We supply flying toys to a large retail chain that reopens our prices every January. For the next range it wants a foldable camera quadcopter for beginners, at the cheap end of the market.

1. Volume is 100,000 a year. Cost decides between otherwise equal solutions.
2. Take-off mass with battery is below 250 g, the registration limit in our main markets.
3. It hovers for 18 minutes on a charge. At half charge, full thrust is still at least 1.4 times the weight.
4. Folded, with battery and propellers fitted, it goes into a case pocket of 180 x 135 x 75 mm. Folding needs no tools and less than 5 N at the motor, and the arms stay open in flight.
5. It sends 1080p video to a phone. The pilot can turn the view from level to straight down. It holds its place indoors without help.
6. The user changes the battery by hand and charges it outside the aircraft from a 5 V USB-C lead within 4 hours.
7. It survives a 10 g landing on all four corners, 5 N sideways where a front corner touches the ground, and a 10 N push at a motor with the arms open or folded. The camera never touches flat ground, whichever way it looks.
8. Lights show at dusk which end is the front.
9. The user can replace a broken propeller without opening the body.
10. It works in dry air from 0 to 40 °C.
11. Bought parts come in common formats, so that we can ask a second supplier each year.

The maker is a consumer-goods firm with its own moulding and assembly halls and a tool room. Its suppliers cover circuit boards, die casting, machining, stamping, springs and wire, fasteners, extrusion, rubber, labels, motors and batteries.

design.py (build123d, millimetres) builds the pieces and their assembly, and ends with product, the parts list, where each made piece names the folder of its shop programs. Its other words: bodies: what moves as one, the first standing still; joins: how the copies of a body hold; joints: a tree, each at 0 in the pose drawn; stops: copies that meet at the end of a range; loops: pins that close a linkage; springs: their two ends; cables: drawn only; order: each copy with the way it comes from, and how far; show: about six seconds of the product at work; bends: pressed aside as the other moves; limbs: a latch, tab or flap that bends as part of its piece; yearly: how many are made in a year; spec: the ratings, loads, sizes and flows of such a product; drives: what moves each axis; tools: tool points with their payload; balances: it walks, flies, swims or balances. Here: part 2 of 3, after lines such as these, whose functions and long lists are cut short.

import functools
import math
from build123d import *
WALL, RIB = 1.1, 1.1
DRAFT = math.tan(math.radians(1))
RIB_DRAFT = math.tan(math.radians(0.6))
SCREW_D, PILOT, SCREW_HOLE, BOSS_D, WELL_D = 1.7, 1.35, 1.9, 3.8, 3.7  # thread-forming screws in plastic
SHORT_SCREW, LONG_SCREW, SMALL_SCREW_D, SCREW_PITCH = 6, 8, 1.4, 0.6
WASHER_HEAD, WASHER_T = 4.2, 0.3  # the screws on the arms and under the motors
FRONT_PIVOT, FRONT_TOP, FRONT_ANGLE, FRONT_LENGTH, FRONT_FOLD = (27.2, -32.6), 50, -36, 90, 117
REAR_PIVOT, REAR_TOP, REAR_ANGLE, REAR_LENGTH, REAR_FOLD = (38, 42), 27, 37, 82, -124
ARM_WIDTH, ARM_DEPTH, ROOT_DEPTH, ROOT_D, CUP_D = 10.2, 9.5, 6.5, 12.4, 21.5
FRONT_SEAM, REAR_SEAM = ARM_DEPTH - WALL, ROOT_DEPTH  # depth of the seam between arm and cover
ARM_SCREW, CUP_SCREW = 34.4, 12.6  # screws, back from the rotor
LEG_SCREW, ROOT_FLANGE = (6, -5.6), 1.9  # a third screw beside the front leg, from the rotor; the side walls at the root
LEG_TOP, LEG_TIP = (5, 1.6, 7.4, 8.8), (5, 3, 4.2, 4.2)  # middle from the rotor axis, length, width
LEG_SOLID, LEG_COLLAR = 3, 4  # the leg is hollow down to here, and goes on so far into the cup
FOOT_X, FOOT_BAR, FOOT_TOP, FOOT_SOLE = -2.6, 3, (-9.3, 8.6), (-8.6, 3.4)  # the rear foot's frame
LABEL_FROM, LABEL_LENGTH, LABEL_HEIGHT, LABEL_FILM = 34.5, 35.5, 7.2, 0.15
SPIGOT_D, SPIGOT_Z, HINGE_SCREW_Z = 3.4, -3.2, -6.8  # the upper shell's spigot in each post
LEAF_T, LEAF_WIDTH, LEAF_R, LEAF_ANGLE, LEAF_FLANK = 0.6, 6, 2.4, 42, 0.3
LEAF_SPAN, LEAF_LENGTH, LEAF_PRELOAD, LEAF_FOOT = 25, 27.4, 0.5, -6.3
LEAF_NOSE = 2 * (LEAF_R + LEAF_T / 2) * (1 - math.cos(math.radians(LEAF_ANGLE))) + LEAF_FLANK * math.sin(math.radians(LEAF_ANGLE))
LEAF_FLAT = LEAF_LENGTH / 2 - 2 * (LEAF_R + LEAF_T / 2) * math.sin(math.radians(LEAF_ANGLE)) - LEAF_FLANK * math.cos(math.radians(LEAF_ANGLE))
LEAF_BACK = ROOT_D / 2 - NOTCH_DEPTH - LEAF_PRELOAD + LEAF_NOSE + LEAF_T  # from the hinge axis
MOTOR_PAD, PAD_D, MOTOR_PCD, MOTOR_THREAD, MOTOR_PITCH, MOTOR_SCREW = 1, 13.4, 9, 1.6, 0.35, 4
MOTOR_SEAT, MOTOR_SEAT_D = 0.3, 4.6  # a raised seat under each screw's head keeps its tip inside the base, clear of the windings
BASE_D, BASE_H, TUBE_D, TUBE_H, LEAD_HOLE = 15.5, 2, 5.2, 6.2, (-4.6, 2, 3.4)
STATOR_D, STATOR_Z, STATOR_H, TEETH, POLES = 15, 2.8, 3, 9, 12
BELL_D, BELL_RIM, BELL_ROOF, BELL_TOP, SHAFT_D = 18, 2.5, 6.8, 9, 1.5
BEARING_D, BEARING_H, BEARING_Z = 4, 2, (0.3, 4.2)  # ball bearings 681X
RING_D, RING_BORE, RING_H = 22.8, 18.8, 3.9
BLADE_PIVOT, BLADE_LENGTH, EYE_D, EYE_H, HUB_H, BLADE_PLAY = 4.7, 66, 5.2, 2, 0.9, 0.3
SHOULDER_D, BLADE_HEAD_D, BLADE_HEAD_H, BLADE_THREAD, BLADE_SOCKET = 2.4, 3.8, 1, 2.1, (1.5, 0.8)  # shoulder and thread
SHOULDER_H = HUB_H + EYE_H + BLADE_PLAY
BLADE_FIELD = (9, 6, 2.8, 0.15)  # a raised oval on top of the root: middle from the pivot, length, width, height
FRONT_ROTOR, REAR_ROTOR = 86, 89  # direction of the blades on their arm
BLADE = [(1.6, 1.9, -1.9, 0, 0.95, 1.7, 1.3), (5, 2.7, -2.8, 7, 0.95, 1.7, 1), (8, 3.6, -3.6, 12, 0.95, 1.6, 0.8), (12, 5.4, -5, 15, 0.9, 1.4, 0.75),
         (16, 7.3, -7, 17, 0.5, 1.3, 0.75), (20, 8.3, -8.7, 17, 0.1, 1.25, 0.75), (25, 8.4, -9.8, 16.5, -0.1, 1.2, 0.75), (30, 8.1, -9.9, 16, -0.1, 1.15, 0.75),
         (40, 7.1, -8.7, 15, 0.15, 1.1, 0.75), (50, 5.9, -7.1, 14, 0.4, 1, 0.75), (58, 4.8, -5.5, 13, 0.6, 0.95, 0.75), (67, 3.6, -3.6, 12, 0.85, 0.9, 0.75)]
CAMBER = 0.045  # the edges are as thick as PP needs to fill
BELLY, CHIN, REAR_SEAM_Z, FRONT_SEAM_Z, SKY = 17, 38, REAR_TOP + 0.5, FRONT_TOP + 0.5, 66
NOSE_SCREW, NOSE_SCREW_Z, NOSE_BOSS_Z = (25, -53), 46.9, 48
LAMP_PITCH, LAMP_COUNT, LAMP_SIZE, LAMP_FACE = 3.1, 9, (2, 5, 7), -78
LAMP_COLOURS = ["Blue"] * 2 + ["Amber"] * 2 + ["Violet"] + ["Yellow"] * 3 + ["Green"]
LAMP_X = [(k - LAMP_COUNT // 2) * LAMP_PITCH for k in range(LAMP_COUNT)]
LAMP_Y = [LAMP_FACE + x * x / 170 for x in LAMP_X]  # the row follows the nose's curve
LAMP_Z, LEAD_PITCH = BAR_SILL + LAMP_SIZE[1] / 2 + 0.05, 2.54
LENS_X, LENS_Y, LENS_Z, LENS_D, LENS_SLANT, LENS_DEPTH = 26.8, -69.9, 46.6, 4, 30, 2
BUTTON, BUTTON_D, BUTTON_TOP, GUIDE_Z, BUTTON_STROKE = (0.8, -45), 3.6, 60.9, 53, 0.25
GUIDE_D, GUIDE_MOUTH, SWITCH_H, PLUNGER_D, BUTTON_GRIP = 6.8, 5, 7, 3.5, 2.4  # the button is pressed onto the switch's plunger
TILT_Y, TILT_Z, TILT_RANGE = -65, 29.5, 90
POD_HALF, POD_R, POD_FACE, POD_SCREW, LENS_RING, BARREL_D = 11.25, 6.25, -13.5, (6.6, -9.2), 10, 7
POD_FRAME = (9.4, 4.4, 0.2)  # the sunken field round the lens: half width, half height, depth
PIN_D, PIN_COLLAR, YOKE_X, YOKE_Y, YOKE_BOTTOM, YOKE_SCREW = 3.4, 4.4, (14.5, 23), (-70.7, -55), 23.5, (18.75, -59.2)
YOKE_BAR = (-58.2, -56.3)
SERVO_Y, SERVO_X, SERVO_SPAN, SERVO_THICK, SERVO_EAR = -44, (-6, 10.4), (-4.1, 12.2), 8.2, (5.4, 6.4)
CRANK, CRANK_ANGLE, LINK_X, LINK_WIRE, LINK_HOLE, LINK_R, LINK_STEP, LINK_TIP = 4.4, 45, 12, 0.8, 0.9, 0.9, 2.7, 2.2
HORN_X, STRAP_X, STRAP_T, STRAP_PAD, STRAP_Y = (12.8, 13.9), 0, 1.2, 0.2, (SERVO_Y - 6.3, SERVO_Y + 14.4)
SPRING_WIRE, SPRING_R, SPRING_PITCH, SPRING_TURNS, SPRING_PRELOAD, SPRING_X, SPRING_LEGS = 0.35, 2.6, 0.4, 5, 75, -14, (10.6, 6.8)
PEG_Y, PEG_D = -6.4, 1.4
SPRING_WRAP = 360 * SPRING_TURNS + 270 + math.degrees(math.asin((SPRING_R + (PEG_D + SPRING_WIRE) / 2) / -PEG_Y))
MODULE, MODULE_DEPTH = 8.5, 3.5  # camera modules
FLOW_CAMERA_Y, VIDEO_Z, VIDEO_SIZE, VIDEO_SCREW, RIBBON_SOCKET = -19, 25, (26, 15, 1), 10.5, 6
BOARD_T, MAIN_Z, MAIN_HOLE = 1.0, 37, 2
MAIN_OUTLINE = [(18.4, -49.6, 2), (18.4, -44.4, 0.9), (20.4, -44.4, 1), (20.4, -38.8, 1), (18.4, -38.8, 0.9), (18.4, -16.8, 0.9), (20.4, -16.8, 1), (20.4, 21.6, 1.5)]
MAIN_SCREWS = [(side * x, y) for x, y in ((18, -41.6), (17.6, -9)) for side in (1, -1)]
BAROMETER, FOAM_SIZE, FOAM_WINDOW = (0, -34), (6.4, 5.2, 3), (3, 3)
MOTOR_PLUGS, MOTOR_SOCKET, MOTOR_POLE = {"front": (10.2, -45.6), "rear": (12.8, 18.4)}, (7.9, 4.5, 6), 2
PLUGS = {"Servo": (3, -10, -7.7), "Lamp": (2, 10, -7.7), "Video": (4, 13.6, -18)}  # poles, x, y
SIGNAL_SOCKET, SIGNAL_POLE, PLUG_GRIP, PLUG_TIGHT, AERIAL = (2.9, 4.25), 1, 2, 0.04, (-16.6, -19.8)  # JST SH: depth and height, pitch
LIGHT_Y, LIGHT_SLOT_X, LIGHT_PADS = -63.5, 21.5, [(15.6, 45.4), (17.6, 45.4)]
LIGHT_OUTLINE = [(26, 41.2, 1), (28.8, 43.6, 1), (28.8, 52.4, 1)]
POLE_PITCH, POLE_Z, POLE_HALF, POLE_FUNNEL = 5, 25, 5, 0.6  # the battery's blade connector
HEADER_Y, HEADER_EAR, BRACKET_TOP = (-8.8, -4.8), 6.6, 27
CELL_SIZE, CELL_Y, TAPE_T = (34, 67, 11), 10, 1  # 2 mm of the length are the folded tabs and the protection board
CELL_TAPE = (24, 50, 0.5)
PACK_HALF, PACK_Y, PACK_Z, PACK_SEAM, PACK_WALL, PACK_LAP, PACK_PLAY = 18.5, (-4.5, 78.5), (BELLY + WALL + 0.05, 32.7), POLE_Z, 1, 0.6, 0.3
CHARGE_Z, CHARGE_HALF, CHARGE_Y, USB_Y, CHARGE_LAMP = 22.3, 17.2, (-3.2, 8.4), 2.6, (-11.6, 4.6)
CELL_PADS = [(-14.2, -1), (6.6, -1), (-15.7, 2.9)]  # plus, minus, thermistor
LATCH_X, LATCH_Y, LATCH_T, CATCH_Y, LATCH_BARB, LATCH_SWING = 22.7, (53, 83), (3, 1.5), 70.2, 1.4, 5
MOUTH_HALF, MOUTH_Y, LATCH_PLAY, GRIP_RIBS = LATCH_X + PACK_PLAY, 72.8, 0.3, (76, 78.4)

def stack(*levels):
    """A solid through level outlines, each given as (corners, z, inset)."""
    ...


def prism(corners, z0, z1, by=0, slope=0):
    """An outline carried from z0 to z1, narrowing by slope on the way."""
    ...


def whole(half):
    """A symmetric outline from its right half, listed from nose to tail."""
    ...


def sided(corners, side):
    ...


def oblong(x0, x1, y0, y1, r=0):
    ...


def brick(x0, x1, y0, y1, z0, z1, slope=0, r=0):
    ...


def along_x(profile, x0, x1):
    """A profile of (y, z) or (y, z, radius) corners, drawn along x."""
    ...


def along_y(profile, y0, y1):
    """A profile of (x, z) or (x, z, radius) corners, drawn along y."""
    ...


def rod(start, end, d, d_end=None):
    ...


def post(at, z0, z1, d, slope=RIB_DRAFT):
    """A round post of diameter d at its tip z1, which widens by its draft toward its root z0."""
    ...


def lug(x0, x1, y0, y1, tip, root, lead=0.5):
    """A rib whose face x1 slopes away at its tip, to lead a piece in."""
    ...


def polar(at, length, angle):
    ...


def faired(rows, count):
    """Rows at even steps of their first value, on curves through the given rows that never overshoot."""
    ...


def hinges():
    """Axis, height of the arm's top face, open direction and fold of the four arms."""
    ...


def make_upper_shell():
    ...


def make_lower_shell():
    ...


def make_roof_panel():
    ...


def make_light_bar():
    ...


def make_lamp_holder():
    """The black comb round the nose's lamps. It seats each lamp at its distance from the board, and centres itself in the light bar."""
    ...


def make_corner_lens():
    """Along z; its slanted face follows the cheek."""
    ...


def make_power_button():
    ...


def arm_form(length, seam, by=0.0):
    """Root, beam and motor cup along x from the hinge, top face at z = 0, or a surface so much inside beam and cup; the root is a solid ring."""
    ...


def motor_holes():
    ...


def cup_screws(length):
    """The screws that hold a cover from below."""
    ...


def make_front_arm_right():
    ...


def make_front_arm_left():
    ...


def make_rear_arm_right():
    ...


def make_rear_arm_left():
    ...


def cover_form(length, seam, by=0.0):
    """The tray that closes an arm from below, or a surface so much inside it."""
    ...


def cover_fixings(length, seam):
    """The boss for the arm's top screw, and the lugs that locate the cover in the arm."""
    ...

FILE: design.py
def cover_holes(length):
    return [post((length - ARM_SCREW, 0), 0, WALL - ARM_DEPTH, PILOT, 0), *[post(at, 2 - ARM_DEPTH, -1 - ARM_DEPTH, SCREW_HOLE, 0) for at in cup_screws(length)]]


def leg(by=0.0, end=0.0):
    """The front leg, or its hollow, down to so far above the floor."""
    share = 1 - end / (FRONT_TOP - ARM_DEPTH)
    sections = [(LEG_TOP, 0.4 - ARM_DEPTH + by), ([a + (b - a) * share for a, b in zip(LEG_TOP, LEG_TIP)], end - FRONT_TOP)]
    return stack(*[(oblong(FRONT_LENGTH + x - l / 2, FRONT_LENGTH + x + l / 2, y - w / 2, y + w / 2, 0.45 * l), z, by) for (x, y, l, w), z in sections])


def leg_collar(by=0.0):
    """The leg's wall where it goes on into the cup, or its hollow."""
    x, y, length, width = LEG_TOP
    plan = oblong(FRONT_LENGTH + x - length / 2, FRONT_LENGTH + x + length / 2, y - width / 2, y + width / 2, 0.45 * length)
    return prism(plan, 0.4 - ARM_DEPTH + by, LEG_COLLAR - FRONT_SEAM + by, by, -RIB_DRAFT if by else RIB_DRAFT)


def leg_ribs():
    """From the collar to a ring round each of the two screws that hold the leg."""
    middle, floor, top, out = Vector(FRONT_LENGTH + LEG_TOP[0], LEG_TOP[1]), 0.5 - ARM_DEPTH, LEG_COLLAR - FRONT_SEAM - 0.5, []
    for at in cup_screws(FRONT_LENGTH):
        way = Vector(at) - middle
        out.append(Plane(middle, x_dir=way, z_dir=(0, 0, 1)) * brick(0, way.length - BOSS_D / 2 - 0.6, -0.6, 0.6, top, floor, slope=-RIB_DRAFT))
        out.append(post(at, floor, top - 0.2, BOSS_D + 0.2 + 2 * RIB))
    return out


@functools.cache
def make_front_cover_right():
    with BuildPart() as cover:
        add([cover_form(FRONT_LENGTH, FRONT_SEAM), leg() & post((FRONT_LENGTH, 0), 0, -60, CUP_D - 1.8)])
        fillet(cover.faces().sort_by(Axis.Z)[0].edges(), 1.4)
        add(cover_fixings(FRONT_LENGTH, FRONT_SEAM))
        add(leg_collar().fuse(*leg_ribs()) & arm_form(FRONT_LENGTH, FRONT_SEAM, WALL + 0.15))
        sockets = [post(at, 0, -FRONT_SEAM, BOSS_D) for at in cup_screws(FRONT_LENGTH)]
        add([leg(WALL, LEG_SOLID), leg_collar(WALL), *sockets, *cover_holes(FRONT_LENGTH)], mode=Mode.SUBTRACT)
    return cover.part


def make_front_cover_left():
    return mirror(make_front_cover_right(), Plane.XZ)


def foot_window(reach=0.0):
    """The opening in the rear foot's frame."""
    x, top, sole = REAR_LENGTH + FOOT_X, -ARM_DEPTH - 0.4, FOOT_BAR - 0.4 - REAR_TOP
    corners = [(FOOT_SOLE[0] + FOOT_BAR - 0.6, sole, 0.8), (FOOT_SOLE[1] - FOOT_BAR + 1.4, sole, 0.8), (FOOT_TOP[1] - FOOT_BAR, top, 0), (FOOT_TOP[0] + FOOT_BAR - 0.4, top, 0)]
    return along_x(corners, x - FOOT_BAR, x + FOOT_BAR + reach)


@functools.cache
def make_rear_cover_right():
    x = REAR_LENGTH + FOOT_X
    with BuildPart() as cover:
        add(stack((oblong(x - FOOT_BAR / 2, x + FOOT_BAR / 2, *FOOT_TOP, 1), 0.5 - ARM_DEPTH, 0), (oblong(x - 1.25, x + 1.25, *FOOT_SOLE, 1), -REAR_TOP, 0)))
        fillet(cover.faces().sort_by(Axis.Z)[0].edges(), 0.8)
        add(foot_window(), mode=Mode.SUBTRACT)
        add(cover_form(REAR_LENGTH, REAR_SEAM))
        add(cover_form(REAR_LENGTH, REAR_SEAM, WALL), mode=Mode.SUBTRACT)
        add(cover_fixings(REAR_LENGTH, REAR_SEAM))
        add(cover_holes(REAR_LENGTH), mode=Mode.SUBTRACT)
    return cover.part


def make_rear_cover_left():
    return mirror(make_rear_cover_right(), Plane.XZ)


def make_arm_label():
    with BuildPart() as label:
        with BuildSketch():
            SlotOverall(LABEL_LENGTH, LABEL_HEIGHT)
        extrude(amount=LABEL_FILM)
    return label.part


def make_detent_spring():
    """A leaf along x with its nose toward +y; its back lies on y = 0."""
    middle = LEAF_R + LEAF_T / 2
    with BuildPart() as leaf:
        with BuildSketch():
            with BuildLine():
                way = (math.cos(math.radians(LEAF_ANGLE)), -math.sin(math.radians(LEAF_ANGLE)))
                crown = JernArc((0, LEAF_NOSE + LEAF_T / 2), (1, 0), middle, -LEAF_ANGLE)
                flank = PolarLine(crown @ 1, LEAF_FLANK, -LEAF_ANGLE)
                foot = JernArc(flank @ 1, way, middle, LEAF_ANGLE)
                PolarLine(foot @ 1, LEAF_FLAT, 0)
            trace(line_width=LEAF_T)
            mirror(about=Plane.YZ)
        extrude(amount=LEAF_WIDTH)
    return leaf.part


def make_motor_ring():
    with BuildPart() as ring:
        with BuildSketch(Plane.XZ):
            with BuildLine():
                inner, outer = RING_BORE / 2, RING_D / 2
                Polyline((inner + 0.5, RING_H), (inner + 0.05, RING_H), (inner, MOTOR_PAD), (PAD_D / 2 + 0.15, MOTOR_PAD), (PAD_D / 2 + 0.15, 0), (outer - 0.3, 0), (outer, MOTOR_PAD))
                TangentArc((outer, MOTOR_PAD), (inner + 0.5, RING_H), tangent=(-0.03, 1))
            make_face()
        revolve(axis=Axis.Z)
    return ring.part


def make_motor_base():
    with BuildPart() as base:
        with BuildSketch():
            Circle(BASE_D / 2)
            with Locations(motor_holes()):
                Circle(MOTOR_THREAD / 2, mode=Mode.SUBTRACT)
            with Locations((LEAD_HOLE[0] - 1.2, 0)):
                Rectangle(LEAD_HOLE[1] + 3, LEAD_HOLE[2], mode=Mode.SUBTRACT)
        extrude(amount=BASE_H)
        Cylinder(TUBE_D / 2, TUBE_H, align=(Align.CENTER, Align.CENTER, Align.MIN))
        add([post((0, 0), 0, BEARING_Z[0] + BEARING_H, BEARING_D, 0), post((0, 0), BEARING_Z[1], TUBE_H, BEARING_D, 0), post((0, 0), 0, TUBE_H, BEARING_D - 0.7, 0)], mode=Mode.SUBTRACT)
    return base.part


def make_motor_stator():
    with BuildPart() as stator:
        with BuildSketch(Plane.XY.offset(STATOR_Z)):
            Circle(STATOR_D / 2)
            Circle(STATOR_D / 2 - 0.6, mode=Mode.SUBTRACT)
            with PolarLocations(STATOR_D / 2, TEETH, 180 / TEETH):
                Rectangle(2, 1, mode=Mode.SUBTRACT)
            with PolarLocations(STATOR_D / 3, TEETH):
                Rectangle(4.2, 1.1)
            Circle(TUBE_D / 2 + 0.8)
            Circle(TUBE_D / 2, mode=Mode.SUBTRACT)
        extrude(amount=STATOR_H)
    return stator.part


def make_motor_windings():
    with BuildPart() as coils:
        with BuildSketch(Plane.YZ.offset(TUBE_D / 2 + 1)):
            with Locations((0, STATOR_Z + STATOR_H / 2)):
                RectangleRounded(2.4, STATOR_H + 1.4, 0.8)
                Rectangle(1.1, STATOR_H, mode=Mode.SUBTRACT)
        coil = extrude(amount=3.1)
        add([coil.rotate(Axis.Z, 360 * k / TEETH) for k in range(1, TEETH)])
        with BuildSketch(Plane.XY.offset(STATOR_Z - 0.6)):  # the wires that join the coils
            Circle(TUBE_D / 2 + 1.6)
            Circle(TUBE_D / 2 + 0.9, mode=Mode.SUBTRACT)
        extrude(amount=0.4)
    return coils.part


def make_motor_bearing():
    with BuildPart() as bearing:
        with BuildSketch():
            Circle(BEARING_D / 2)
            Circle(SHAFT_D / 2, mode=Mode.SUBTRACT)
        extrude(amount=BEARING_H)
    return bearing.part


def make_motor_magnets():
    with BuildPart() as magnets:
        with BuildSketch(Plane.XY.offset(STATOR_Z - 0.2)):
            Circle(BELL_D / 2 - 0.5)
            Circle(STATOR_D / 2 + 0.2, mode=Mode.SUBTRACT)
            with PolarLocations(STATOR_D / 2 + 0.2, POLES):
                Rectangle(1.1, 0.5, mode=Mode.SUBTRACT)
        extrude(amount=STATOR_H + 0.4)
    return magnets.part


def make_motor_bell():
    """With its shaft, and the clip under the lower bearing."""
    with BuildPart() as bell:
        with BuildSketch(Plane.XZ):
            r, shaft, clip = BELL_D / 2, SHAFT_D / 2, BEARING_Z[0] - 0.05
            Polygon((0, -0.6), (shaft, -0.6), (shaft, clip - 0.3), (1.4, clip - 0.3), (1.4, clip), (shaft, clip), (shaft, TUBE_H), (1.2, TUBE_H), (1.2, BELL_ROOF), (r - 0.5, BELL_ROOF),
                    (r - 0.5, BELL_RIM), (r, BELL_RIM), (r, BELL_TOP - 0.5), (r - 0.6, BELL_TOP), (shaft, BELL_TOP), (shaft, BELL_TOP + 1.8), (0, BELL_TOP + 1.8), align=None)
        revolve(axis=Axis.Z)
        with BuildSketch(Plane.XY.offset(BELL_ROOF)):
            with Locations([polar((0, 0), 5.6, angle) for angle in (62, 118, 242, 298)]):
                Circle(1.6)
            with PolarLocations(BLADE_PIVOT, 2):
                Circle(MOTOR_THREAD / 2)
        extrude(amount=BELL_TOP - BELL_ROOF, mode=Mode.SUBTRACT)
    return bell.part


def make_propeller_hub():
    with BuildPart() as hub:
        with BuildSketch():
            Rectangle(2 * BLADE_PIVOT, 3.8)
            with PolarLocations(BLADE_PIVOT, 2):
                Circle(EYE_D / 2)
        extrude(amount=HUB_H)
        add(post((0, 0), HUB_H / 2, HUB_H + 0.9, 3.5, DRAFT))
        Hole(SHAFT_D / 2 + 0.1)
        with PolarLocations(BLADE_PIVOT, 2):
            Hole(SHOULDER_D / 2 + 0.1)
    return hub.part


def blade_line(row, share):
    """A point of the cambered middle line, from the trailing edge (0) to the leading edge (1)."""
    x, lead, trail, angle, height, *_ = row
    y = trail + (lead - trail) * share
    return Vector(x, y, height + y * math.tan(math.radians(angle)) + CAMBER * min(x / 16, 1) * (lead - trail) * (4 * share * (1 - share) - 0.6))


def blade_rows():
    return faired(BLADE, 23)


@functools.cache
def make_blade_anticlockwise():
    shares, sections = [k / 6 for k in range(7)], []
    for row in blade_rows():
        thick, edge = row[5:]
        swell = [Vector(0, 0, (edge + (thick - edge) * math.sin(math.pi * s ** 1.4)) / 2) for s in shares]
        upper, lower = ([blade_line(row, s) + up * way for s, up in zip(shares, swell)] for way in (1, -1))
        sections.append(Wire([Edge.make_spline(upper, parameters=shares), Edge.make_line(upper[-1], lower[-1]), Edge.make_spline(lower[::-1], parameters=shares), Edge.make_line(lower[0], upper[0])]))
    with BuildPart() as blade:
        add(Solid.make_loft(sections))
        add(prism([(-5, -30, 0), (BLADE_LENGTH - 34, -30, 0), (BLADE_LENGTH, -2.2, 4), (BLADE_LENGTH, 2.2, 4), (BLADE_LENGTH - 34, 30, 0), (-5, 30, 0)], -8, 8), mode=Mode.INTERSECT)
        middle, length, width, height = BLADE_FIELD
        add(Pos(0, 0, height) * blade.part & brick(middle - length / 2, middle + length / 2, -width / 2, width / 2, -8, 8, r=width / 2 - 0.1))
        Cylinder(EYE_D / 2, EYE_H, align=(Align.CENTER, Align.CENTER, Align.MIN))
        Hole(SHOULDER_D / 2 + 0.1)
    return blade.part


def make_blade_clockwise():
    return mirror(make_blade_anticlockwise(), Plane.XZ)


def make_blade_screw():
    """A shoulder screw with a nylon locking patch on its thread; z = 0 is the shoulder's end, which passes through blade and hub and seats on the bell."""
    under, thread = SHOULDER_H, MOTOR_THREAD / 2
    with BuildPart() as screw:
        with BuildSketch(Plane.XZ):
            Polygon((0, -BLADE_THREAD), (thread, -BLADE_THREAD), (thread, 0), (SHOULDER_D / 2, 0), (SHOULDER_D / 2, under), (BLADE_HEAD_D / 2, under),
                    (BLADE_HEAD_D / 2, under + BLADE_HEAD_H - 0.35), (BLADE_HEAD_D / 2 - 0.45, under + BLADE_HEAD_H), (0, under + BLADE_HEAD_H), align=None)
        revolve(axis=Axis.Z)
        with BuildSketch(Plane.XY.offset(under + BLADE_HEAD_H)):
            RegularPolygon(BLADE_SOCKET[0] / 2, 6, major_radius=False)
        extrude(amount=-BLADE_SOCKET[1], mode=Mode.SUBTRACT)
    return screw.part


def pod_form(way, by=0.0):
    """The upper (1) or lower (-1) half of the camera housing about its tilt axis, or a surface so much inside it."""
    r, half = POD_R - by, POD_HALF - by
    side = along_x([(POD_FACE - 2, -r), (r, -r, r - 0.01), (r, r, r - 0.01), (POD_FACE - 2, r)], -15, 15)
    outline = oblong(-half, half, POD_FACE + (by or -POD_FRAME[2]), r + 3, 1.6 - by)
    return side & stack((outline, -way * by, 0), (outline, way * (r - 0.6), 0.1), (outline, way * (r + 0.1), 0.8 - by / 2))


def pod_openings(way):
    """Half of the lens's hole and of the flat cable's slit."""
    return [rod((0, POD_FACE - 2, 0), (0, POD_FACE + 2, 0), BARREL_D + 0.2), brick(-3.2, 3.2, POD_R - 2.5, POD_R + 1, -way, way * 0.6)]


def pod_field(reach=1):
    """The sunken field round the lens."""
    width, height, _ = POD_FRAME
    return along_y(oblong(-width, width, -height, height, 0.6), POD_FACE - reach, POD_FACE)


def pod_half(way):
    with BuildPart() as half:
        add(pod_form(way))
        add(pod_field(), mode=Mode.SUBTRACT)
        add(rod((0, POD_FACE + 0.5, 0), (0, POD_FACE - 0.7, 0), LENS_RING, LENS_RING - 0.8) & brick(-9, 9, -20, 0, 0, way * 9))
        add(pod_form(way, WALL), mode=Mode.SUBTRACT)
        # a rib holds the camera module forward, and two pads hold it level
        behind, seat = POD_FACE + WALL + MODULE_DEPTH + 0.2, MODULE / 2 + 0.05 * (way > 0)
        add(brick(-3, 3, behind, behind + RIB, way * 2, way * (POD_R - 0.5), slope=-RIB_DRAFT))
        add([brick(side * 2.9, side * 3.9, POD_FACE + WALL - 0.2, behind + 0.3, way * seat, way * (POD_R - 0.5), slope=-RIB_DRAFT) for side in (1, -1)])
        add(pod_openings(way), mode=Mode.SUBTRACT)
    return half.part


def pin_notches():
    return rod((-POD_HALF - 1, 0, 0), (POD_HALF + 1, 0, 0), PIN_D + 0.1)


def crank_hole(reach=1):
    y, z = polar((0, 0), CRANK, CRANK_ANGLE)
    mouth = rod((POD_HALF - 0.4, y, z), (POD_HALF, y, z), LINK_HOLE, LINK_HOLE + 0.6)  # lets the link's bend through
    return mouth.fuse(rod((POD_HALF - 1.8, y, z), (POD_HALF - 0.4, y, z), LINK_HOLE), rod((POD_HALF, y, z), (POD_HALF + reach, y, z), LINK_HOLE + 0.6))


def make_camera_top():
    with BuildPart() as top:
        add(pod_half(1))
        spots = [(side * POD_SCREW[0], POD_SCREW[1]) for side in (1, -1)]
        add([post(at, POD_R - 0.5, POD_R - 2, 3.4) for at in spots])
        add([*[post(at, 0, POD_R + 1, SMALL_SCREW_D + 0.15, 0) for at in spots], crank_hole(), pin_notches()], mode=Mode.SUBTRACT)
    return top.part


def make_camera_bottom():
    with BuildPart() as bottom:
        add([pod_half(-1), rod((0.5 - POD_HALF, PEG_Y, 0), (-POD_HALF - 1.4, PEG_Y, 0), PEG_D).cut(brick(-POD_HALF - 0.1, 0, -20, 0, 0, 5))])  # with the tilt spring's peg
        for side in (1, -1):
            at = (side * POD_SCREW[0], POD_SCREW[1])
            collar = rod((side * (POD_HALF + 0.05), 0, 0), (side * (YOKE_X[0] - 0.15), 0, 0), PIN_COLLAR) & brick(-20, 20, -5, 5, -5, PIN_D / 2 + 0.05)
            add([post(at, 0.5 - POD_R, POD_R - 2, 3), collar, rod((side * (POD_HALF - WALL + 0.1), 0, 0), (side * (YOKE_X[0] + 2), 0, 0), PIN_D)])
            add(lug(side * (MODULE / 2 + 1.45), side * (MODULE / 2 + 0.05), POD_FACE + WALL - 0.2, POD_SCREW[1], -0.2, 0.5 - POD_R))  # a cheek of the module's pocket
            add(post(at, POD_R, -3, 0.8 * SMALL_SCREW_D, 0), mode=Mode.SUBTRACT)
    return bottom.part


def yoke_cheek(side, by=0.0):
    (x0, x1), (y0, y1) = YOKE_X, YOKE_Y
    barrel = along_x([(y0 - 0.4 + by, CHIN + 9), (y0 - 0.4 + by, YOKE_BOTTOM + by, 6 - by), (y1 + 2, YOKE_BOTTOM + by), (y1 + 2, CHIN + 9)], -30, 30)
    plan = sided([(x0, y0, 0.5), (x1, y0, 2.5), (x1, y1, 2), (x0, y1, 0.5)], side)
    front = along_y(whole([(x1 + 0.3 - by, YOKE_BOTTOM - 0.2 + by, 4 - by), (x1 + 0.3 - by, CHIN + 9, 0)]), y0 - 5, y1 + 5)
    return barrel & front & prism(plan, CHIN + by, YOKE_BOTTOM - 1, by, RIB_DRAFT)


def yoke_bearings():
    """Two slots from the top, round at the bottom, for the camera's pins."""
    r = PIN_D / 2 + 0.1
    return along_x([(TILT_Y - r, TILT_Z - r, r - 0.01), (TILT_Y + r, TILT_Z - r, r - 0.01), (TILT_Y + r + 0.15, CHIN + 1), (TILT_Y - r - 0.15, CHIN + 1)], -YOKE_X[0] - 2.2, YOKE_X[0] + 2.2)


def yoke_gap():
    """Over the bar that joins the cheeks behind the camera."""
    return brick(-YOKE_X[0] - 1.6, YOKE_X[0] + 1.6, *YOKE_BAR, YOKE_BOTTOM + 1.9, CHIN + 1, slope=-RIB_DRAFT)


def make_camera_yoke():
    with BuildPart() as yoke:
        add([yoke_cheek(1), yoke_cheek(-1), brick(-YOKE_X[0] - 0.8, YOKE_X[0] + 0.8, *YOKE_BAR, YOKE_BOTTOM + 1.9, YOKE_BOTTOM, slope=DRAFT)])
        add([yoke_cheek(1, WALL), yoke_cheek(-1, WALL), yoke_bearings(), yoke_gap()], mode=Mode.SUBTRACT)
        for side in (1, -1):
            at = (side * YOKE_SCREW[0], YOKE_SCREW[1])
            add([post(at, YOKE_BOTTOM + 0.5, CHIN, BOSS_D - 0.2), brick(at[0] - 0.5, at[0] + 0.5, at[1], YOKE_Y[1] - 0.6, CHIN - 0.5, YOKE_BOTTOM + 0.8, slope=-RIB_DRAFT)])
            add(post(at, CHIN + 1, CHIN - 6.5, PILOT, 0), mode=Mode.SUBTRACT)
    return yoke.part


def camera_module(barrel, length):
    """A sensor in its holder, looking along +z; the holder's front is z = 0."""
    with BuildPart() as module:
        Box(MODULE, MODULE, MODULE_DEPTH, align=(Align.CENTER, Align.CENTER, Align.MAX))
        with BuildSketch(Plane.XZ):
            with BuildLine():
                Polyline((0.3, length - 0.1), (0, length - 0.1), (0, 0), (barrel / 2, 0), (barrel / 2, length), (barrel / 2 - 0.7, length), (barrel / 4, length - 0.6))
                TangentArc((0.3, length - 0.1), (barrel / 4, length - 0.6), tangent=(1, 0))
            make_face()
        revolve(axis=Axis.Z)
    return module.part


def make_front_camera():
    return camera_module(BARREL_D, 1.8)


def make_flow_camera():
    return camera_module(BARREL_D - 2, 1)


def make_servo_case():
    """A 2 g servo about its output axis x."""
    half = SERVO_THICK / 2
    with BuildPart() as case:
        add([brick(*SERVO_X, *SERVO_SPAN, -half, half), brick(*SERVO_EAR, SERVO_SPAN[0] - 3, SERVO_SPAN[1] + 3, -half, half), rod((SERVO_X[1], 0, 0), (SERVO_X[1] + 1, 0, 0), 4.4)])
        add([rod((SERVO_X[1] - 3, 0, 0), (SERVO_X[1] + 2, 0, 0), 3.1), *[rod((0, y, 0), (9, y, 0), 1.4) for y in (SERVO_SPAN[0] - 1.6, SERVO_SPAN[1] + 1.6)]], mode=Mode.SUBTRACT)
    return case.part


def make_servo_output():
    """The output shaft with its horn."""
    with BuildPart() as output:
        with BuildSketch(Plane.YZ.offset(HORN_X[0])):
            SlotCenterPoint(polar((0, 0), CRANK / 2, CRANK_ANGLE), polar((0, 0), CRANK, CRANK_ANGLE), 3.2)
            with Locations(polar((0, 0), CRANK, CRANK_ANGLE)):
                Circle(LINK_HOLE / 2, mode=Mode.SUBTRACT)
        extrude(amount=HORN_X[1] - HORN_X[0])
        add([rod((SERVO_X[1] - 3, 0, 0), (HORN_X[1], 0, 0), 3), rod((SERVO_X[1] + 1.1, 0, 0), (HORN_X[1], 0, 0), 4.2)])
    return output.part


def make_tilt_link():
    """A wire with a Z-bend at each end, which hooks behind the camera housing's wall and behind the servo's horn."""
    span = SERVO_Y - TILT_Y
    with BuildPart() as link:
        with BuildLine() as path:
            FilletPolyline((-LINK_STEP, 0, -LINK_TIP), (-LINK_STEP, 0, 0), (0, 0, 0), (0, span, 0), (LINK_STEP, span, 0), (LINK_STEP, span + LINK_TIP, 0), radius=LINK_R)
        with BuildSketch(Plane((-LINK_STEP, 0, -LINK_TIP))):
            Circle(LINK_WIRE / 2)
        sweep(path=path.line)
    return link.part


def spring_path():
    """The tilt spring about z: the leg in the chin, the coils, and the leg under the camera's peg."""
    coils = Edge.make_helix(SPRING_PITCH, SPRING_PITCH * SPRING_WRAP / 360, SPRING_R)
    last = coils @ 1 + Vector(polar((0, 0), SPRING_LEGS[1], SPRING_WRAP + 90))
    return Wire([Edge.make_line((SPRING_R, -SPRING_LEGS[0]), coils @ 0), coils, Edge.make_line(coils @ 1, last)])


def make_tilt_spring():
    path = spring_path()
    with BuildPart() as spring:
        with BuildSketch(Plane(path @ 0, z_dir=path % 0)):
            Circle(SPRING_WIRE / 2)
        sweep(path=path)
    return spring.part


def make_servo_strap():
    """Its pad bends it as the screws seat, and so clamps the servo."""
    with BuildPart() as strap:
        with BuildSketch():
            SlotCenterToCenter(STRAP_Y[1] - STRAP_Y[0], 4.6, rotation=90)
            with GridLocations(0, STRAP_Y[1] - STRAP_Y[0], 1, 2):
                Circle(SCREW_HOLE / 2, mode=Mode.SUBTRACT)
        extrude(amount=STRAP_T)
        add(brick(-1.8, 1.8, -1.5, 1.5, 0, -STRAP_PAD, slope=1))
    return strap.part


def pack_form(way, by=0.0):
    """The battery case's lid (1) or tray (-1), or a surface so much inside it."""
    outline, end = oblong(-PACK_HALF, PACK_HALF, *PACK_Y, 1.6), PACK_Z[way > 0] - way * by
    return stack((outline, PACK_SEAM - way * by, by), (outline, end - way * 0.4, by + 0.1), (outline, end, by + 0.4))


def pack_lap(play=0.0):
    """The tray's tongue, or with play the lid's rebate for it."""
    return prism(oblong(-PACK_HALF, PACK_HALF, *PACK_Y, 1.6), PACK_SEAM - 0.5, PACK_SEAM + PACK_LAP + 2 * play, PACK_WALL / 2 + 0.03 - play)


def pack_openings(way):
    """Half of the USB-C socket's mouth (8.94 x 3.26) and of the blade socket's."""
    return [along_x([(USB_Y + u * 4.65, PACK_SEAM + v * 1.8, 1.7) for u, v in ((-1, -1), (1, -1), (1, 1), (-1, 1))], PACK_HALF - 2, PACK_HALF + 1),
            brick(-POLE_HALF - 0.1, POLE_HALF + 0.1, PACK_Y[0] - 1, PACK_Y[0] + 2, PACK_SEAM - way, PACK_SEAM + way * (3 if way > 0 else 1.9))]


def latch():
    """Root with its ramp, barb with its lead-in, and the ribbed tab with a lip that a finger pinches and pulls."""
    x, (root, tip), catch = LATCH_X, LATCH_Y, CATCH_Y - LATCH_PLAY
    ribs = [corner for y in GRIP_RIBS for corner in ((x + 0.2, y - 0.8, 0), (x + 0.8, y, 0.3), (x + 0.2, y + 0.8, 0))]
    return [(PACK_HALF - 0.5, root - 5.2, 0), (x, root - 2.2, 1.5), (x, catch - 6, 0), (x + LATCH_BARB, catch - 0.5, 0), (x + LATCH_BARB, catch, 0), (x, catch, 0), (x, MOUTH_Y + 1, 0),
            *ribs, (x + 0.2, tip - 2.2, 0.5), (x + 1.8, tip - 1.4, 0.4), (x + 1.8, tip, 0.4), (x - LATCH_T[1], tip, 0.5), (x - LATCH_T[1], GRIP_RIBS[0], 0),
            (x - LATCH_T[0], root, 0.6), (PACK_HALF - 0.5, root, 0)]


def make_battery_tray():
    floor = PACK_Z[0] + 0.5
    with BuildPart() as tray:
        add([pack_form(-1), pack_lap()])
        add([pack_form(-1, PACK_WALL), *pack_openings(-1)], mode=Mode.SUBTRACT)
        add(brick(-PACK_HALF + 0.5, PACK_HALF - 0.5, CHARGE_Y[1] + 0.15, CHARGE_Y[1] + 1.1, PACK_SEAM - 1, floor, slope=-RIB_DRAFT))
        for side in (1, -1):
            add([prism(sided(latch(), side), PACK_SEAM, PACK_Z[0] + 1.2, slope=RIB_DRAFT), brick(side * 8, side * 9, PACK_Y[0] + 0.5, CHARGE_Y[1] + 0.5, CHARGE_Z, floor, slope=-RIB_DRAFT)])
    return tray.part

def make_battery_lid():
    roof_z = PACK_Z[1] - 0.5
    with BuildPart() as lid:
        add(pack_form(1))
        add([pack_form(1, PACK_WALL), pack_lap(0.05), *pack_openings(1), post(CHARGE_LAMP, PACK_SEAM, PACK_Z[1] + 1, 2.5, 0)], mode=Mode.SUBTRACT)
        # a bulkhead stands between charger and cell, with the cell's leads at its ends; two ribs on it hold the board down
        add([brick(x - 0.5, x + 0.5, CHARGE_Y[1] - 0.8, CHARGE_Y[1] + 0.6, CHARGE_Z + BOARD_T + 0.05, roof_z, slope=-RIB_DRAFT).cut(brick(-20, 20, CHARGE_Y[1], 12, 0, PACK_SEAM - 0.9)) for x in (-11, 4)])
        add(brick(CELL_PADS[0][0] + 1.6, CELL_PADS[1][0] - 1.4, CHARGE_Y[1] + 0.15, CHARGE_Y[1] + 1.1, PACK_SEAM - 0.95, roof_z, slope=-RIB_DRAFT))
    return lid.part


def make_cell():
    with BuildPart() as cell:
        Box(*CELL_SIZE, align=(Align.CENTER, Align.MIN, Align.MIN))
        fillet(cell.edges().filter_by(Axis.Y), 2)
    return cell.part


def make_cell_tape():
    with BuildPart() as tape:
        with BuildSketch():
            RectangleRounded(*CELL_TAPE[:2], 2)
        extrude(amount=CELL_TAPE[2])
    return tape.part


def make_barometer_tape():
    """A frame of double-sided tape round the sensor; it carries the foam that keeps the rotors' draught off the port."""
    with BuildPart() as tape:
        with BuildSketch():
            RectangleRounded(*FOAM_SIZE[:2], 1)
            RectangleRounded(*FOAM_WINDOW, 0.5, mode=Mode.SUBTRACT)
        extrude(amount=TAPE_T)
    return tape.part


def make_barometer_foam():
    with BuildPart() as foam:
        with BuildSketch():
            RectangleRounded(*FOAM_SIZE[:2], 1)
        extrude(amount=FOAM_SIZE[2])
    return foam.part


def wire_socket(width, depth, height):
    """An upright socket with a lead-in; the slot in its side keys the plug."""
    with BuildPart() as socket:
        Box(width, depth, height, align=(Align.CENTER, Align.CENTER, Align.MIN))
        pocket = oblong(0.5 - width / 2, width / 2 - 0.5, 0.5 - depth / 2, depth / 2 - 0.5)
        add([stack((pocket, 1.2, 0), (pocket, height - 0.3, 0), (pocket, height, -0.3)), brick(-0.6, 0.6, 0, depth, 1.2, height)], mode=Mode.SUBTRACT)
    return socket.part


def wire_plug(width, depth, height):
    """The crimped plug for such a socket, with its key and a flange to grip."""
    with BuildPart() as plug:
        half = width / 2 - 0.5 + PLUG_TIGHT / 2
        add(brick(-half, half, 0.5 - depth / 2, depth / 2 - 0.5, 1.2, height + PLUG_GRIP))
        add([brick(-0.5, 0.5, 0, depth / 2, 1.6, height + PLUG_GRIP), brick(-width / 2, width / 2, 0.5 - depth / 2, depth / 2 - 0.5, height + PLUG_GRIP - 0.8, height + PLUG_GRIP)])
    return plug.part


def make_motor_socket():
    return wire_socket(*MOTOR_SOCKET)


def make_motor_plug():
    return wire_plug(*MOTOR_SOCKET)


def make_signal_socket(poles):
    return wire_socket(poles + 2, *SIGNAL_SOCKET)


def make_signal_plug(poles):
    return wire_plug(poles + 2, *SIGNAL_SOCKET)


def make_barometer():
    with BuildPart() as chip:
        Box(2, 2.5, 1, align=(Align.CENTER, Align.CENTER, Align.MIN))
    return chip.part


def make_main_board():
    with BuildPart() as board:
        add(prism(whole(MAIN_OUTLINE), 0, BOARD_T))
        with Locations(MAIN_SCREWS):
            Hole(MAIN_HOLE / 2)
    return board.part


def lamp_leads():
    return [(x, LAMP_Z + way * LEAD_PITCH / 2) for x in LAMP_X for way in (1, -1)]


def make_light_board():
    """Its x and y are the body's x and z."""
    with BuildPart() as board:
        add(prism(whole(LIGHT_OUTLINE), 0, BOARD_T))
        with Locations(lamp_leads()):
            Hole(0.45)
    return board.part


def make_charge_board():
    with BuildPart() as board:
        add(brick(-CHARGE_HALF, CHARGE_HALF, *CHARGE_Y, 0, BOARD_T, r=1))
    return board.part


def make_lamp():
    """A rectangular LED 2 x 5 x 7; its face is z = 0 and its leads point to -z."""
    with BuildPart() as lamp:
        Box(*LAMP_SIZE, align=(Align.CENTER, Align.CENTER, Align.MAX))
        with GridLocations(0, LEAD_PITCH, 1, 2):
            Box(0.5, 0.5, LIGHT_Y - LAMP_FACE + 0.5, align=(Align.CENTER, Align.CENTER, Align.MAX))
    return lamp.part


def make_blade_header():
    """Hangs under the main board, with an ear in each of the hull's brackets; its two pointed blades face the tail."""
    (front, back), foot, tip = HEADER_Y, POLE_Z - 2.5, PACK_Y[0] + 4
    ears = oblong(-HEADER_EAR, HEADER_EAR, front, PACK_Y[0] - RIB - 0.1)
    with BuildPart() as header:
        add([brick(-POLE_HALF, POLE_HALF, front, back, foot, MAIN_Z), stack((ears, foot - 0.5, 0.5), (ears, foot, 0), (ears, BRACKET_TOP + 1, 0))])
        for x in (-POLE_PITCH / 2, POLE_PITCH / 2):
            blade = oblong(x - 0.3, x + 0.3, POLE_Z - 0.7, POLE_Z + 1.7)
            add(Rot(90, 0, 0) * stack((blade, 0.5 - back, 0), (blade, 0.6 - tip, 0), (blade, -tip, 0.22)))
    return header.part


def make_blade_socket():
    face = PACK_Y[0] + 0.1
    with BuildPart() as socket:
        add(brick(-POLE_HALF, POLE_HALF, face, face + 6, CHARGE_Z + BOARD_T, POLE_Z + 2.8))
        for x in (-POLE_PITCH / 2, POLE_PITCH / 2):  # a funnel leads into each slot
            slot = oblong(x - 0.32, x + 0.32, POLE_Z - 1, POLE_Z + 2)
            add(Rot(90, 0, 0) * stack((slot, -face, -POLE_FUNNEL), (slot, -face - 1, 0), (slot, -face - 4.5, 0)), mode=Mode.SUBTRACT)
    return socket.part


def make_usb_socket():
    """USB-C receptacle, 8.94 x 3.26, its mouth toward +x."""
    with BuildPart() as socket:
        with BuildSketch(Plane.YZ):
            RectangleRounded(8.94, 3.26, 1.3)
        extrude(amount=-7)
        with BuildSketch(Plane.YZ):
            RectangleRounded(8.34, 2.56, 1.1)
            Rectangle(6.7, 0.7, mode=Mode.SUBTRACT)
        extrude(amount=-6, mode=Mode.SUBTRACT)
    return socket.part


def make_video_module():
    with BuildPart() as module:
        Box(*VIDEO_SIZE, align=(Align.CENTER, Align.CENTER, Align.MIN))
        with GridLocations(2 * VIDEO_SCREW, 0, 2, 1):
            Hole(MAIN_HOLE / 2)
        with Locations((0, 0, VIDEO_SIZE[2])):
            Box(15, 8.6, 2, align=(Align.CENTER, Align.CENTER, Align.MIN))  # shield can
            with GridLocations(0, 2 * RIBBON_SOCKET, 1, 2):
                Box(9, 2.6, 1.2, align=(Align.CENTER, Align.CENTER, Align.MIN))  # a socket for each camera's flat cable
    return module.part


def make_switch_body():
    with BuildPart() as body:
        Box(6, 6, 3.5, align=(Align.CENTER, Align.CENTER, Align.MIN))
        with GridLocations(7.5, 4.5, 2, 2):
            Box(1.5, 0.7, 0.3, align=(Align.CENTER, Align.CENTER, Align.MIN))
        add([post((0, 0), 2, 3.5, 3.6, 0), post((0, 0), 2, 2.75, 4.4, 0)], mode=Mode.SUBTRACT)
    return body.part


def make_switch_plunger():
    with BuildPart() as plunger:
        add([post((0, 0), 2 + BUTTON_STROKE, SWITCH_H, PLUNGER_D, 0), post((0, 0), 2 + BUTTON_STROKE, 2.75, 4.3, 0)])
    return plunger.part


def pan_screw(d, length, head, height, point, washer=False):
    """A cross-recessed pan head screw, with or without a washer formed under its head; z = 0 is the face that bears."""
    with BuildPart() as screw:
        with BuildSketch(Plane.XZ):
            Polygon((0, -length), (0.15 if point else d / 2 - 0.2, -length), (d / 2, (point or 0.2) - length), (d / 2, 0), (head / 2, 0), (head / 2, 0.55 * height), (0.33 * head, height), (0, height), align=None)
            if washer:
                Rectangle(WASHER_HEAD / 2, WASHER_T, align=Align.MIN)
        revolve(axis=Axis.Z)
        with BuildSketch(Plane.XY.offset(height)):
            Rectangle(0.55 * head, 0.13 * head)
            Rectangle(0.13 * head, 0.55 * head)
        extrude(amount=-0.55 * height, mode=Mode.SUBTRACT)
    return screw.part


def make_screw():
    return pan_screw(SCREW_D, SHORT_SCREW, 3.2, 1.4, 1.4)


def make_arm_screw():
    return pan_screw(SCREW_D, SHORT_SCREW, 3, 1.4, 1.4, washer=True)


def make_hinge_screw():
    return pan_screw(SCREW_D, LONG_SCREW, 3.2, 1.4, 1.4)


def make_camera_screw():
    return pan_screw(SMALL_SCREW_D, SHORT_SCREW, 2.7, 1.15, 1.1)


def make_motor_screw():
    return pan_screw(MOTOR_THREAD, MOTOR_SCREW, 3, 1.3, 0, washer=True)


# Places of the four arms and of what they carry
CORNERS = ["front right", "rear right", "front left", "rear left"]
SIDES, LENGTHS, SPINS = [1, 1, -1, -1], [FRONT_LENGTH, REAR_LENGTH] * 2, [-1, 1, 1, -1]  # spin 1: anticlockwise from above
ARMS = [Pos(*at, top) * Rot(0, 0, angle) for at, top, angle, _ in hinges()]
MOTORS = [place * Pos(length, 0, MOTOR_PAD) for place, length in zip(ARMS, LENGTHS)]
ROTORS = [place * Rot(0, 0, side * turn) for place, side, turn in zip(MOTORS, SIDES, [FRONT_ROTOR, REAR_ROTOR] * 2)]
BLADES = [[place * Rot(0, 0, turn) * Pos(BLADE_PIVOT, 0, BELL_TOP + HUB_H) for turn in (0, 180)] for place in ROTORS]
TILT, SERVO, OVER = Pos(0, TILT_Y, TILT_Z), Pos(0, SERVO_Y, TILT_Z), Rot(180, 0, 0)
CRANK_PIN = (LINK_X, *polar((TILT_Y, TILT_Z), CRANK, CRANK_ANGLE))
BOARD_TOP = MAIN_Z + BOARD_T
MOTOR_SOCKETS = [(side * x, y, BOARD_TOP) for side in (1, -1) for x, y in MOTOR_PLUGS.values()]
SPRING = Plane((SPRING_X, TILT_Y, TILT_Z), x_dir=(0, -1, 0), z_dir=(1, 0, 0)).location


def lamp_at(k):
    return Pos(LAMP_X[k], LAMP_Y[k], LAMP_Z) * Rot(90, 0, 0)


def plug_at(name):
    return Pos(*PLUGS[name][1:], BOARD_TOP)


def label_at(k):
    return ARMS[k] * Pos(LABEL_FROM + LABEL_LENGTH / 2, -SIDES[k] * ARM_WIDTH / 2, -FRONT_SEAM) * Rot(SIDES[k] * 89, 0, 0) * Pos(0, SIDES[k] * (FRONT_SEAM - 0.5) / 2, 0)


if __name__ == "__main__":
    screw, motor_screw, blade_screw, lamp = make_screw(), make_motor_screw(), make_blade_screw(), make_lamp()
    ring, base, stator, windings, bearing = make_motor_ring(), make_motor_base(), make_motor_stator(), make_motor_windings(), make_motor_bearing()
    bell, magnets, hub, spring, label, lens = make_motor_bell(), make_motor_magnets(), make_propeller_hub(), make_detent_spring(), make_arm_label(), make_corner_lens()
    clockwise, anticlockwise, hinge_screw, camera_screw = make_blade_clockwise(), make_blade_anticlockwise(), make_hinge_screw(), make_camera_screw()
    arm_screw, motor_socket, motor_plug = make_arm_screw(), make_motor_socket(), make_motor_plug()
    assembly = Compound(children=[
        Location() * make_lower_shell(),  # Lower shell-1
        Location() * make_upper_shell(),  # Upper shell-1
        Location() * make_roof_panel(),  # Roof panel-1
        Location() * make_light_bar(),  # Light bar-1
        *[Pos(side * LENS_X, LENS_Y, LENS_Z) * Rot(90, 0, 90 - 90 * side) * lens for side in (1, -1)],  # Corner lens
        Pos(*BUTTON) * make_power_button(),  # Power button-1
        *[Pos(*at, top + HINGE_SCREW_Z) * OVER * hinge_screw for at, top, *_ in hinges()],  # Hinge screw
        *[Pos(side * NOSE_SCREW[0], NOSE_SCREW[1], NOSE_SCREW_Z) * OVER * screw for side in (1, -1)],  # Screw
        *[Pos(*at, top + LEAF_FOOT) * Rot(0, 0, -90 * side) * Pos(0, -LEAF_BACK) * spring for (at, top, *_), side in zip(hinges(), SIDES)],  # Detent spring
        ARMS[0] * make_front_arm_right(),  # Front arm right-1
        ARMS[1] * make_rear_arm_right(),  # Rear arm right-1
        ARMS[2] * make_front_arm_left(),  # Front arm left-1
        ARMS[3] * make_rear_arm_left(),  # Rear arm left-1
        ARMS[0] * make_front_cover_right(),  # Front cover right-1
        ARMS[1] * make_rear_cover_right(),  # Rear cover right-1
        ARMS[2] * make_front_cover_left(),  # Front cover left-1
        ARMS[3] * make_rear_cover_left(),  # Rear cover left-1
        *[label_at(k) * label for k in (0, 2)],  # Arm label
        *[place * Pos(length - ARM_SCREW, 0, 0) * arm_screw for place, length in zip(ARMS, LENGTHS)],  # Arm screw
        *[place * Pos(length - CUP_SCREW, 0, -ARM_DEPTH) * OVER * screw for place, length in zip(ARMS, LENGTHS)],  # Screw
        *[place * Pos(0, 0, -MOTOR_PAD) * ring for place in MOTORS],  # Motor ring
        *[place * base for place in MOTORS],  # Motor base
        *[place * stator for place in MOTORS],  # Motor stator
        *[place * windings for place in MOTORS],  # Motor windings
        *[place * Pos(0, 0, z) * bearing for place in MOTORS for z in BEARING_Z],  # Motor bearing
        *[place * bell for place in ROTORS],  # Motor bell
        *[place * magnets for place in ROTORS],  # Motor magnets
        *[place * Pos(*at, -MOTOR_PAD - WALL - MOTOR_SEAT) * OVER * motor_screw for place in MOTORS for at in motor_holes()],  # Motor screw
        *[place * Pos(0, 0, BELL_TOP) * hub for place in ROTORS],  # Propeller hub
        *[place * clockwise for k in (0, 3) for place in BLADES[k]],  # Blade clockwise
        *[place * anticlockwise for k in (1, 2) for place in BLADES[k]],  # Blade anticlockwise
        *[place * Pos(0, 0, -HUB_H) * blade_screw for pair in BLADES for place in pair],  # Blade screw
        Location() * make_camera_yoke(),  # Camera yoke-1
        *[Pos(side * YOKE_SCREW[0], YOKE_SCREW[1], CHIN + WALL) * screw for side in (1, -1)],  # Screw
        TILT * make_camera_bottom(),  # Camera bottom-1
        TILT * make_camera_top(),  # Camera top-1
        TILT * Pos(0, POD_FACE + WALL + 0.1, 0) * Rot(90, 0, 0) * make_front_camera(),  # Front camera-1
        *[TILT * Pos(side * POD_SCREW[0], POD_SCREW[1], POD_R) * camera_screw for side in (1, -1)],  # Camera screw
        SERVO * make_servo_case(),  # Servo case-1
        SERVO * make_servo_output(),  # Servo output-1
        Pos(CRANK_PIN) * make_tilt_link(),  # Tilt link-1
        SPRING * make_tilt_spring(),  # Tilt spring-1
        Pos(STRAP_X, sum(STRAP_Y) / 2, TILT_Z + SERVO_THICK / 2) * make_servo_strap(),  # Servo strap-1
        *[Pos(STRAP_X, y, TILT_Z + SERVO_THICK / 2 + STRAP_T) * screw for y in STRAP_Y],  # Screw
        Pos(0, FLOW_CAMERA_Y, BELLY + WALL) * OVER * make_flow_camera(),  # Flow camera-1
        Pos(0, FLOW_CAMERA_Y, VIDEO_Z) * make_video_module(),  # Video module-1
        *[Pos(side * VIDEO_SCREW, FLOW_CAMERA_Y, VIDEO_Z + VIDEO_SIZE[2]) * screw for side in (1, -1)],  # Screw
        Pos(0, 0, MAIN_Z) * make_main_board(),  # Main board-1
        *[Pos(*at, BOARD_TOP) * screw for at in MAIN_SCREWS],  # Screw
        Location() * make_blade_header(),  # Blade header-1
        Pos(*BUTTON, BOARD_TOP) * make_switch_body(),  # Switch body-1
        Pos(*BUTTON, BOARD_TOP) * make_switch_plunger(),  # Switch plunger-1
        Pos(*BAROMETER, BOARD_TOP) * make_barometer(),  # Barometer-1
        Pos(*BAROMETER, BOARD_TOP) * make_barometer_tape(),  # Barometer tape-1
        Pos(*BAROMETER, BOARD_TOP + TAPE_T) * make_barometer_foam(),  # Barometer foam-1
        *[Pos(at) * motor_socket for at in MOTOR_SOCKETS],  # Motor socket
        *[Pos(at) * motor_plug for at in MOTOR_SOCKETS],  # Motor plug
        plug_at("Servo") * make_signal_socket(PLUGS["Servo"][0]),  # Servo socket-1
        plug_at("Servo") * make_signal_plug(PLUGS["Servo"][0]),  # Servo plug-1
        plug_at("Lamp") * make_signal_socket(PLUGS["Lamp"][0]),  # Lamp socket-1
        plug_at("Lamp") * make_signal_plug(PLUGS["Lamp"][0]),  # Lamp plug-1
        plug_at("Video") * make_signal_socket(PLUGS["Video"][0]),  # Video socket-1
        plug_at("Video") * make_signal_plug(PLUGS["Video"][0]),  # Video plug-1
        *[ARMS[k] * Pos(FRONT_LENGTH + LEG_SCREW[0], SIDES[k] * LEG_SCREW[1], -ARM_DEPTH) * OVER * screw for k in (0, 2)],  # Screw
        Pos(0, LIGHT_Y, 0) * Rot(90, 0, 0) * make_light_board(),  # Light board-1
        Location() * make_lamp_holder(),  # Lamp holder-1
        *[lamp_at(k) * lamp for k in (0, 1)],  # Blue LED
        *[lamp_at(k) * lamp for k in (2, 3)],  # Amber LED
        lamp_at(4) * lamp,  # Violet LED-1
        *[lamp_at(k) * lamp for k in (5, 6, 7)],  # Yellow LED
        lamp_at(8) * lamp,  # Green LED-1
        Location() * make_battery_tray(),  # Battery tray-1
        Location() * make_battery_lid(),  # Battery lid-1
        Pos(0, CELL_Y + CELL_SIZE[1] / 2, PACK_Z[0] + PACK_WALL) * make_cell_tape(),  # Cell tape-1
        Pos(0, CELL_Y, PACK_Z[0] + PACK_WALL + CELL_TAPE[2]) * make_cell(),  # Cell-1
        Pos(0, 0, CHARGE_Z) * make_charge_board(),  # Charge board-1
        Location() * make_blade_socket(),  # Blade socket-1
        Pos(PACK_HALF - 0.2, USB_Y, CHARGE_Z + BOARD_T + 1.63) * make_usb_socket(),  # USB socket-1
    ])

BLACK = "#2a2a2e plastic"
MOTOR = "brushless outrunner motor 1503, 3800 KV, 0.25 ohm, 3.7 V 4.3 A, shaft 1.5"
SERVO_UNIT = "hobby servo 2 g, coreless, plastic gears, 3.7 V, 0.02 N m"
SWITCH = "sprung push switch, 6 mm square and 7 high, SMD, 1.6 N"


def made(name, material="ABS", finish=BLACK, **more):
    return {name: {"folder": name.lower().replace(" ", "_"), "material": material, "finish": finish, **more}}


def bought(name, unit, material, finish, grams, **more):
    return {name: {"bought": unit, "material": material, "finish": finish, "grams": grams, **more}}


def tapped(spots, z0, z1):
    return [{"male": False, "d": MOTOR_THREAD, "pitch": MOTOR_PITCH, "from": [*at, z0], "to": [*at, z1]} for at in spots]


PIECES = [
    *[made(name) for name in ("Lower shell", "Upper shell", "Power button", "Camera yoke", "Camera bottom", "Camera top", "Battery tray", "Battery lid")],
    made("Servo strap", flexible=True),
    *[made(f"{end} {part} {side}") for end in ("Front", "Rear") for part in ("arm", "cover") for side in ("right", "left")],
    *[made(name, "PC", "white plastic") for name in ("Roof panel", "Light bar", "Corner lens")],
    made("Motor ring", finish="#35c4dc plastic"),
    *[made(name, "PA6", "black plastic") for name in ("Propeller hub", "Lamp holder")],
    made("Blade clockwise", "PP"),
    made("Blade anticlockwise", "PP"),
    made("Blade screw", "cold-heading steel C10C", "blackened steel", threads=[{"male": True, "d": MOTOR_THREAD, "pitch": MOTOR_PITCH, "from": [0, 0, -0.4], "to": [0, 0, -BLADE_THREAD]}]),
    made("Detent spring", "stainless spring steel 301", "stainless steel", flexible=True),
    made("Tilt link", "stainless steel 304", "stainless steel"),
    made("Tilt spring", "spring steel", "blackened steel"),
    made("Arm label", "PET", "#85858a plastic"),
    *[made(name, "foam", "grey foam") for name in ("Cell tape", "Barometer tape")],
    made("Barometer foam", "foam", "black foam"),
    *[made(name, "FR4", "green") for name in ("Main board", "Light board", "Charge board")],
    bought("Motor base", MOTOR, "aluminium", "aluminium", 0.9, threads=tapped(motor_holes(), 0, BASE_H)),
    bought("Motor stator", MOTOR, "silicon steel", "dark grey paint", 1.6),
    bought("Motor windings", MOTOR, "copper", "copper", 1.1),
    bought("Motor bearing", MOTOR, "bearing steel", "steel", 0.13),
    bought("Motor bell", MOTOR, "aluminium and steel", "chrome", 2.1, threads=tapped([(BLADE_PIVOT, 0), (-BLADE_PIVOT, 0)], BELL_TOP - 0.4, BELL_ROOF)),
    bought("Motor magnets", MOTOR, "NdFeB", "nickel", 0.95),
    bought("Servo case", SERVO_UNIT, "ABS", "black plastic", 2),
    bought("Servo output", SERVO_UNIT, "acetal", "white plastic", 0.15),
    bought("Front camera", "camera module 1080p with lens and flat cable, 3.3 V 0.3 W", "plastic and glass", "black plastic", 0.8),
    bought("Flow camera", "optical-flow camera module with lens and flat cable, 3.3 V 0.1 W", "plastic and glass", "black plastic", 0.5),
    bought("Video module", "Wi-Fi video module 2.4 GHz, 3.7 V 1 W", "circuit board with shield can", "#1f4f8f plastic", 2.2),
    bought("Cell", "lithium polymer pouch cell 113465, 3.7 V, 2500 mAh, 8 C, with 20 A protection board, thermistor and leads", "foil pouch, lithium polymer", "silver foil", 48),
    bought("Blade header", "battery blade header, 2 poles, 20 A", "PA6 and tinned brass", "black plastic", 1),
    bought("Blade socket", "battery blade socket, 2 poles, 20 A", "PA6 and tinned bronze", "black plastic", 0.6),
    bought("USB socket", "USB-C receptacle, 6 pins, 5 V 3 A", "stainless steel", "stainless steel", 0.5),
    bought("Switch body", SWITCH, "PA6", "black plastic", 0.25),
    bought("Switch plunger", SWITCH, "acetal", "grey plastic", 0.03),
    bought("Barometer", "barometric sensor BMP280, 3.3 V", "steel lid on laminate", "steel", 0.02),
    *[bought(f"{colour} LED", f"LED 2 x 5 x 7 rectangular, {colour.lower()}, 20 mA", "epoxy", f"{tint} plastic", 0.12)
      for colour, tint in (("Blue", "#3aa8e0"), ("Amber", "#f0a850"), ("Violet", "#70406a"), ("Yellow", "#d8c850"), ("Green", "#20c080"))],
    {"Screw": {"bought": "TAPPING 1.7x6", "finish": "chrome"}, "Hinge screw": {"bought": "TAPPING 1.7x8"}, "Camera screw": {"bought": "TAPPING 1.4x6"}},
    bought("Arm screw", "washer-head thread-forming screw 1.7 x 6, cross recess", "steel", "chrome", 0.17, threads=[{"male": True, "d": SCREW_D, "pitch": -SCREW_PITCH, "from": [0, 0, 0], "to": [0, 0, -SHORT_SCREW]}]),
    bought("Motor screw", "washer-head screw M1.6 x 4, cross recess, with a nylon locking patch", "steel", "zinc steel", 0.14,
           threads=[{"male": True, "d": MOTOR_THREAD, "pitch": MOTOR_PITCH, "from": [0, 0, 0], "to": [0, 0, -MOTOR_SCREW]}]),
    *[bought(f"Motor {half}", f"keyed wire-to-board {half}, 2.0 mm pitch, 3 poles, 4.5 A", "PA6 and tinned brass", "white plastic", grams) for half, grams in (("socket", 0.2), ("plug", 0.15))],
    *[bought(f"{name} {half}", f"JST SH {half}, 1.0 mm pitch, {poles} poles, 1 A", "PA6 and tinned bronze", "white plastic", 0.02 * poles) for name, (poles, *_) in PLUGS.items() for half in ("socket", "plug")],
]

UP, DOWN, AFT, RIGHT = [0, 0, 1], [0, 0, -1], [0, 1, 0], [1, 0, 0]
ARM_NAMES = [corner.capitalize().replace(" ", " arm ") + "-1" for corner in CORNERS]
COVER_NAMES = [name.replace(" arm ", " cover ") for name in ARM_NAMES]
BLADE_NAMES = [[f"Blade {hand}-{n}" for n in pair] for hand, pair in (("clockwise", (1, 2)), ("anticlockwise", (1, 2)), ("anticlockwise", (3, 4)), ("clockwise", (3, 4)))]
LAMP_NAMES = [f"{colour} LED-{LAMP_COLOURS[:k + 1].count(colour)}" for k, colour in enumerate(LAMP_COLOURS)]
BLADE_RANGE = (-123, 125)  # of an anticlockwise blade, until it meets the hub
STOWED = {"front": (104, -78), "rear": (80, -100)}  # the two blades of a right rotor, laid along their arm for folding


def spot(place, *point):
    return list((place * Pos(*point)).position)


def numbered(name, *numbers):
    return [f"{name}-{n}" for n in numbers]


def motor_parts(k):
    """The standing and the turning parts of a motor."""
    return ([f"Motor {part}-{k + 1}" for part in ("base", "stator", "windings")] + numbered("Motor bearing", 2 * k + 1, 2 * k + 2), [f"Motor {part}-{k + 1}" for part in ("bell", "magnets")])


def lead(body, points, d, finish, headings=None):
    """A cable through points; a point may name another body first. headings: its direction at some of the points, by number."""
    named = [(p[0], Vector(p[1])) if isinstance(p[0], str) else (body, Vector(p)) for p in points]
    spots = [p for _, p in named]
    ways = [((p - spots[k - 1]).normalized() if k else Vector()) + ((spots[k + 1] - p).normalized() if k + 1 < len(spots) else Vector()) for k, p in enumerate(spots)]
    ways = [Vector((headings or {}).get(k, way)).normalized() for k, way in enumerate(ways)]
    return {"d": d, "finish": finish, "through": [[name, list(p), list(way)] for (name, p), way in zip(named, ways)]}
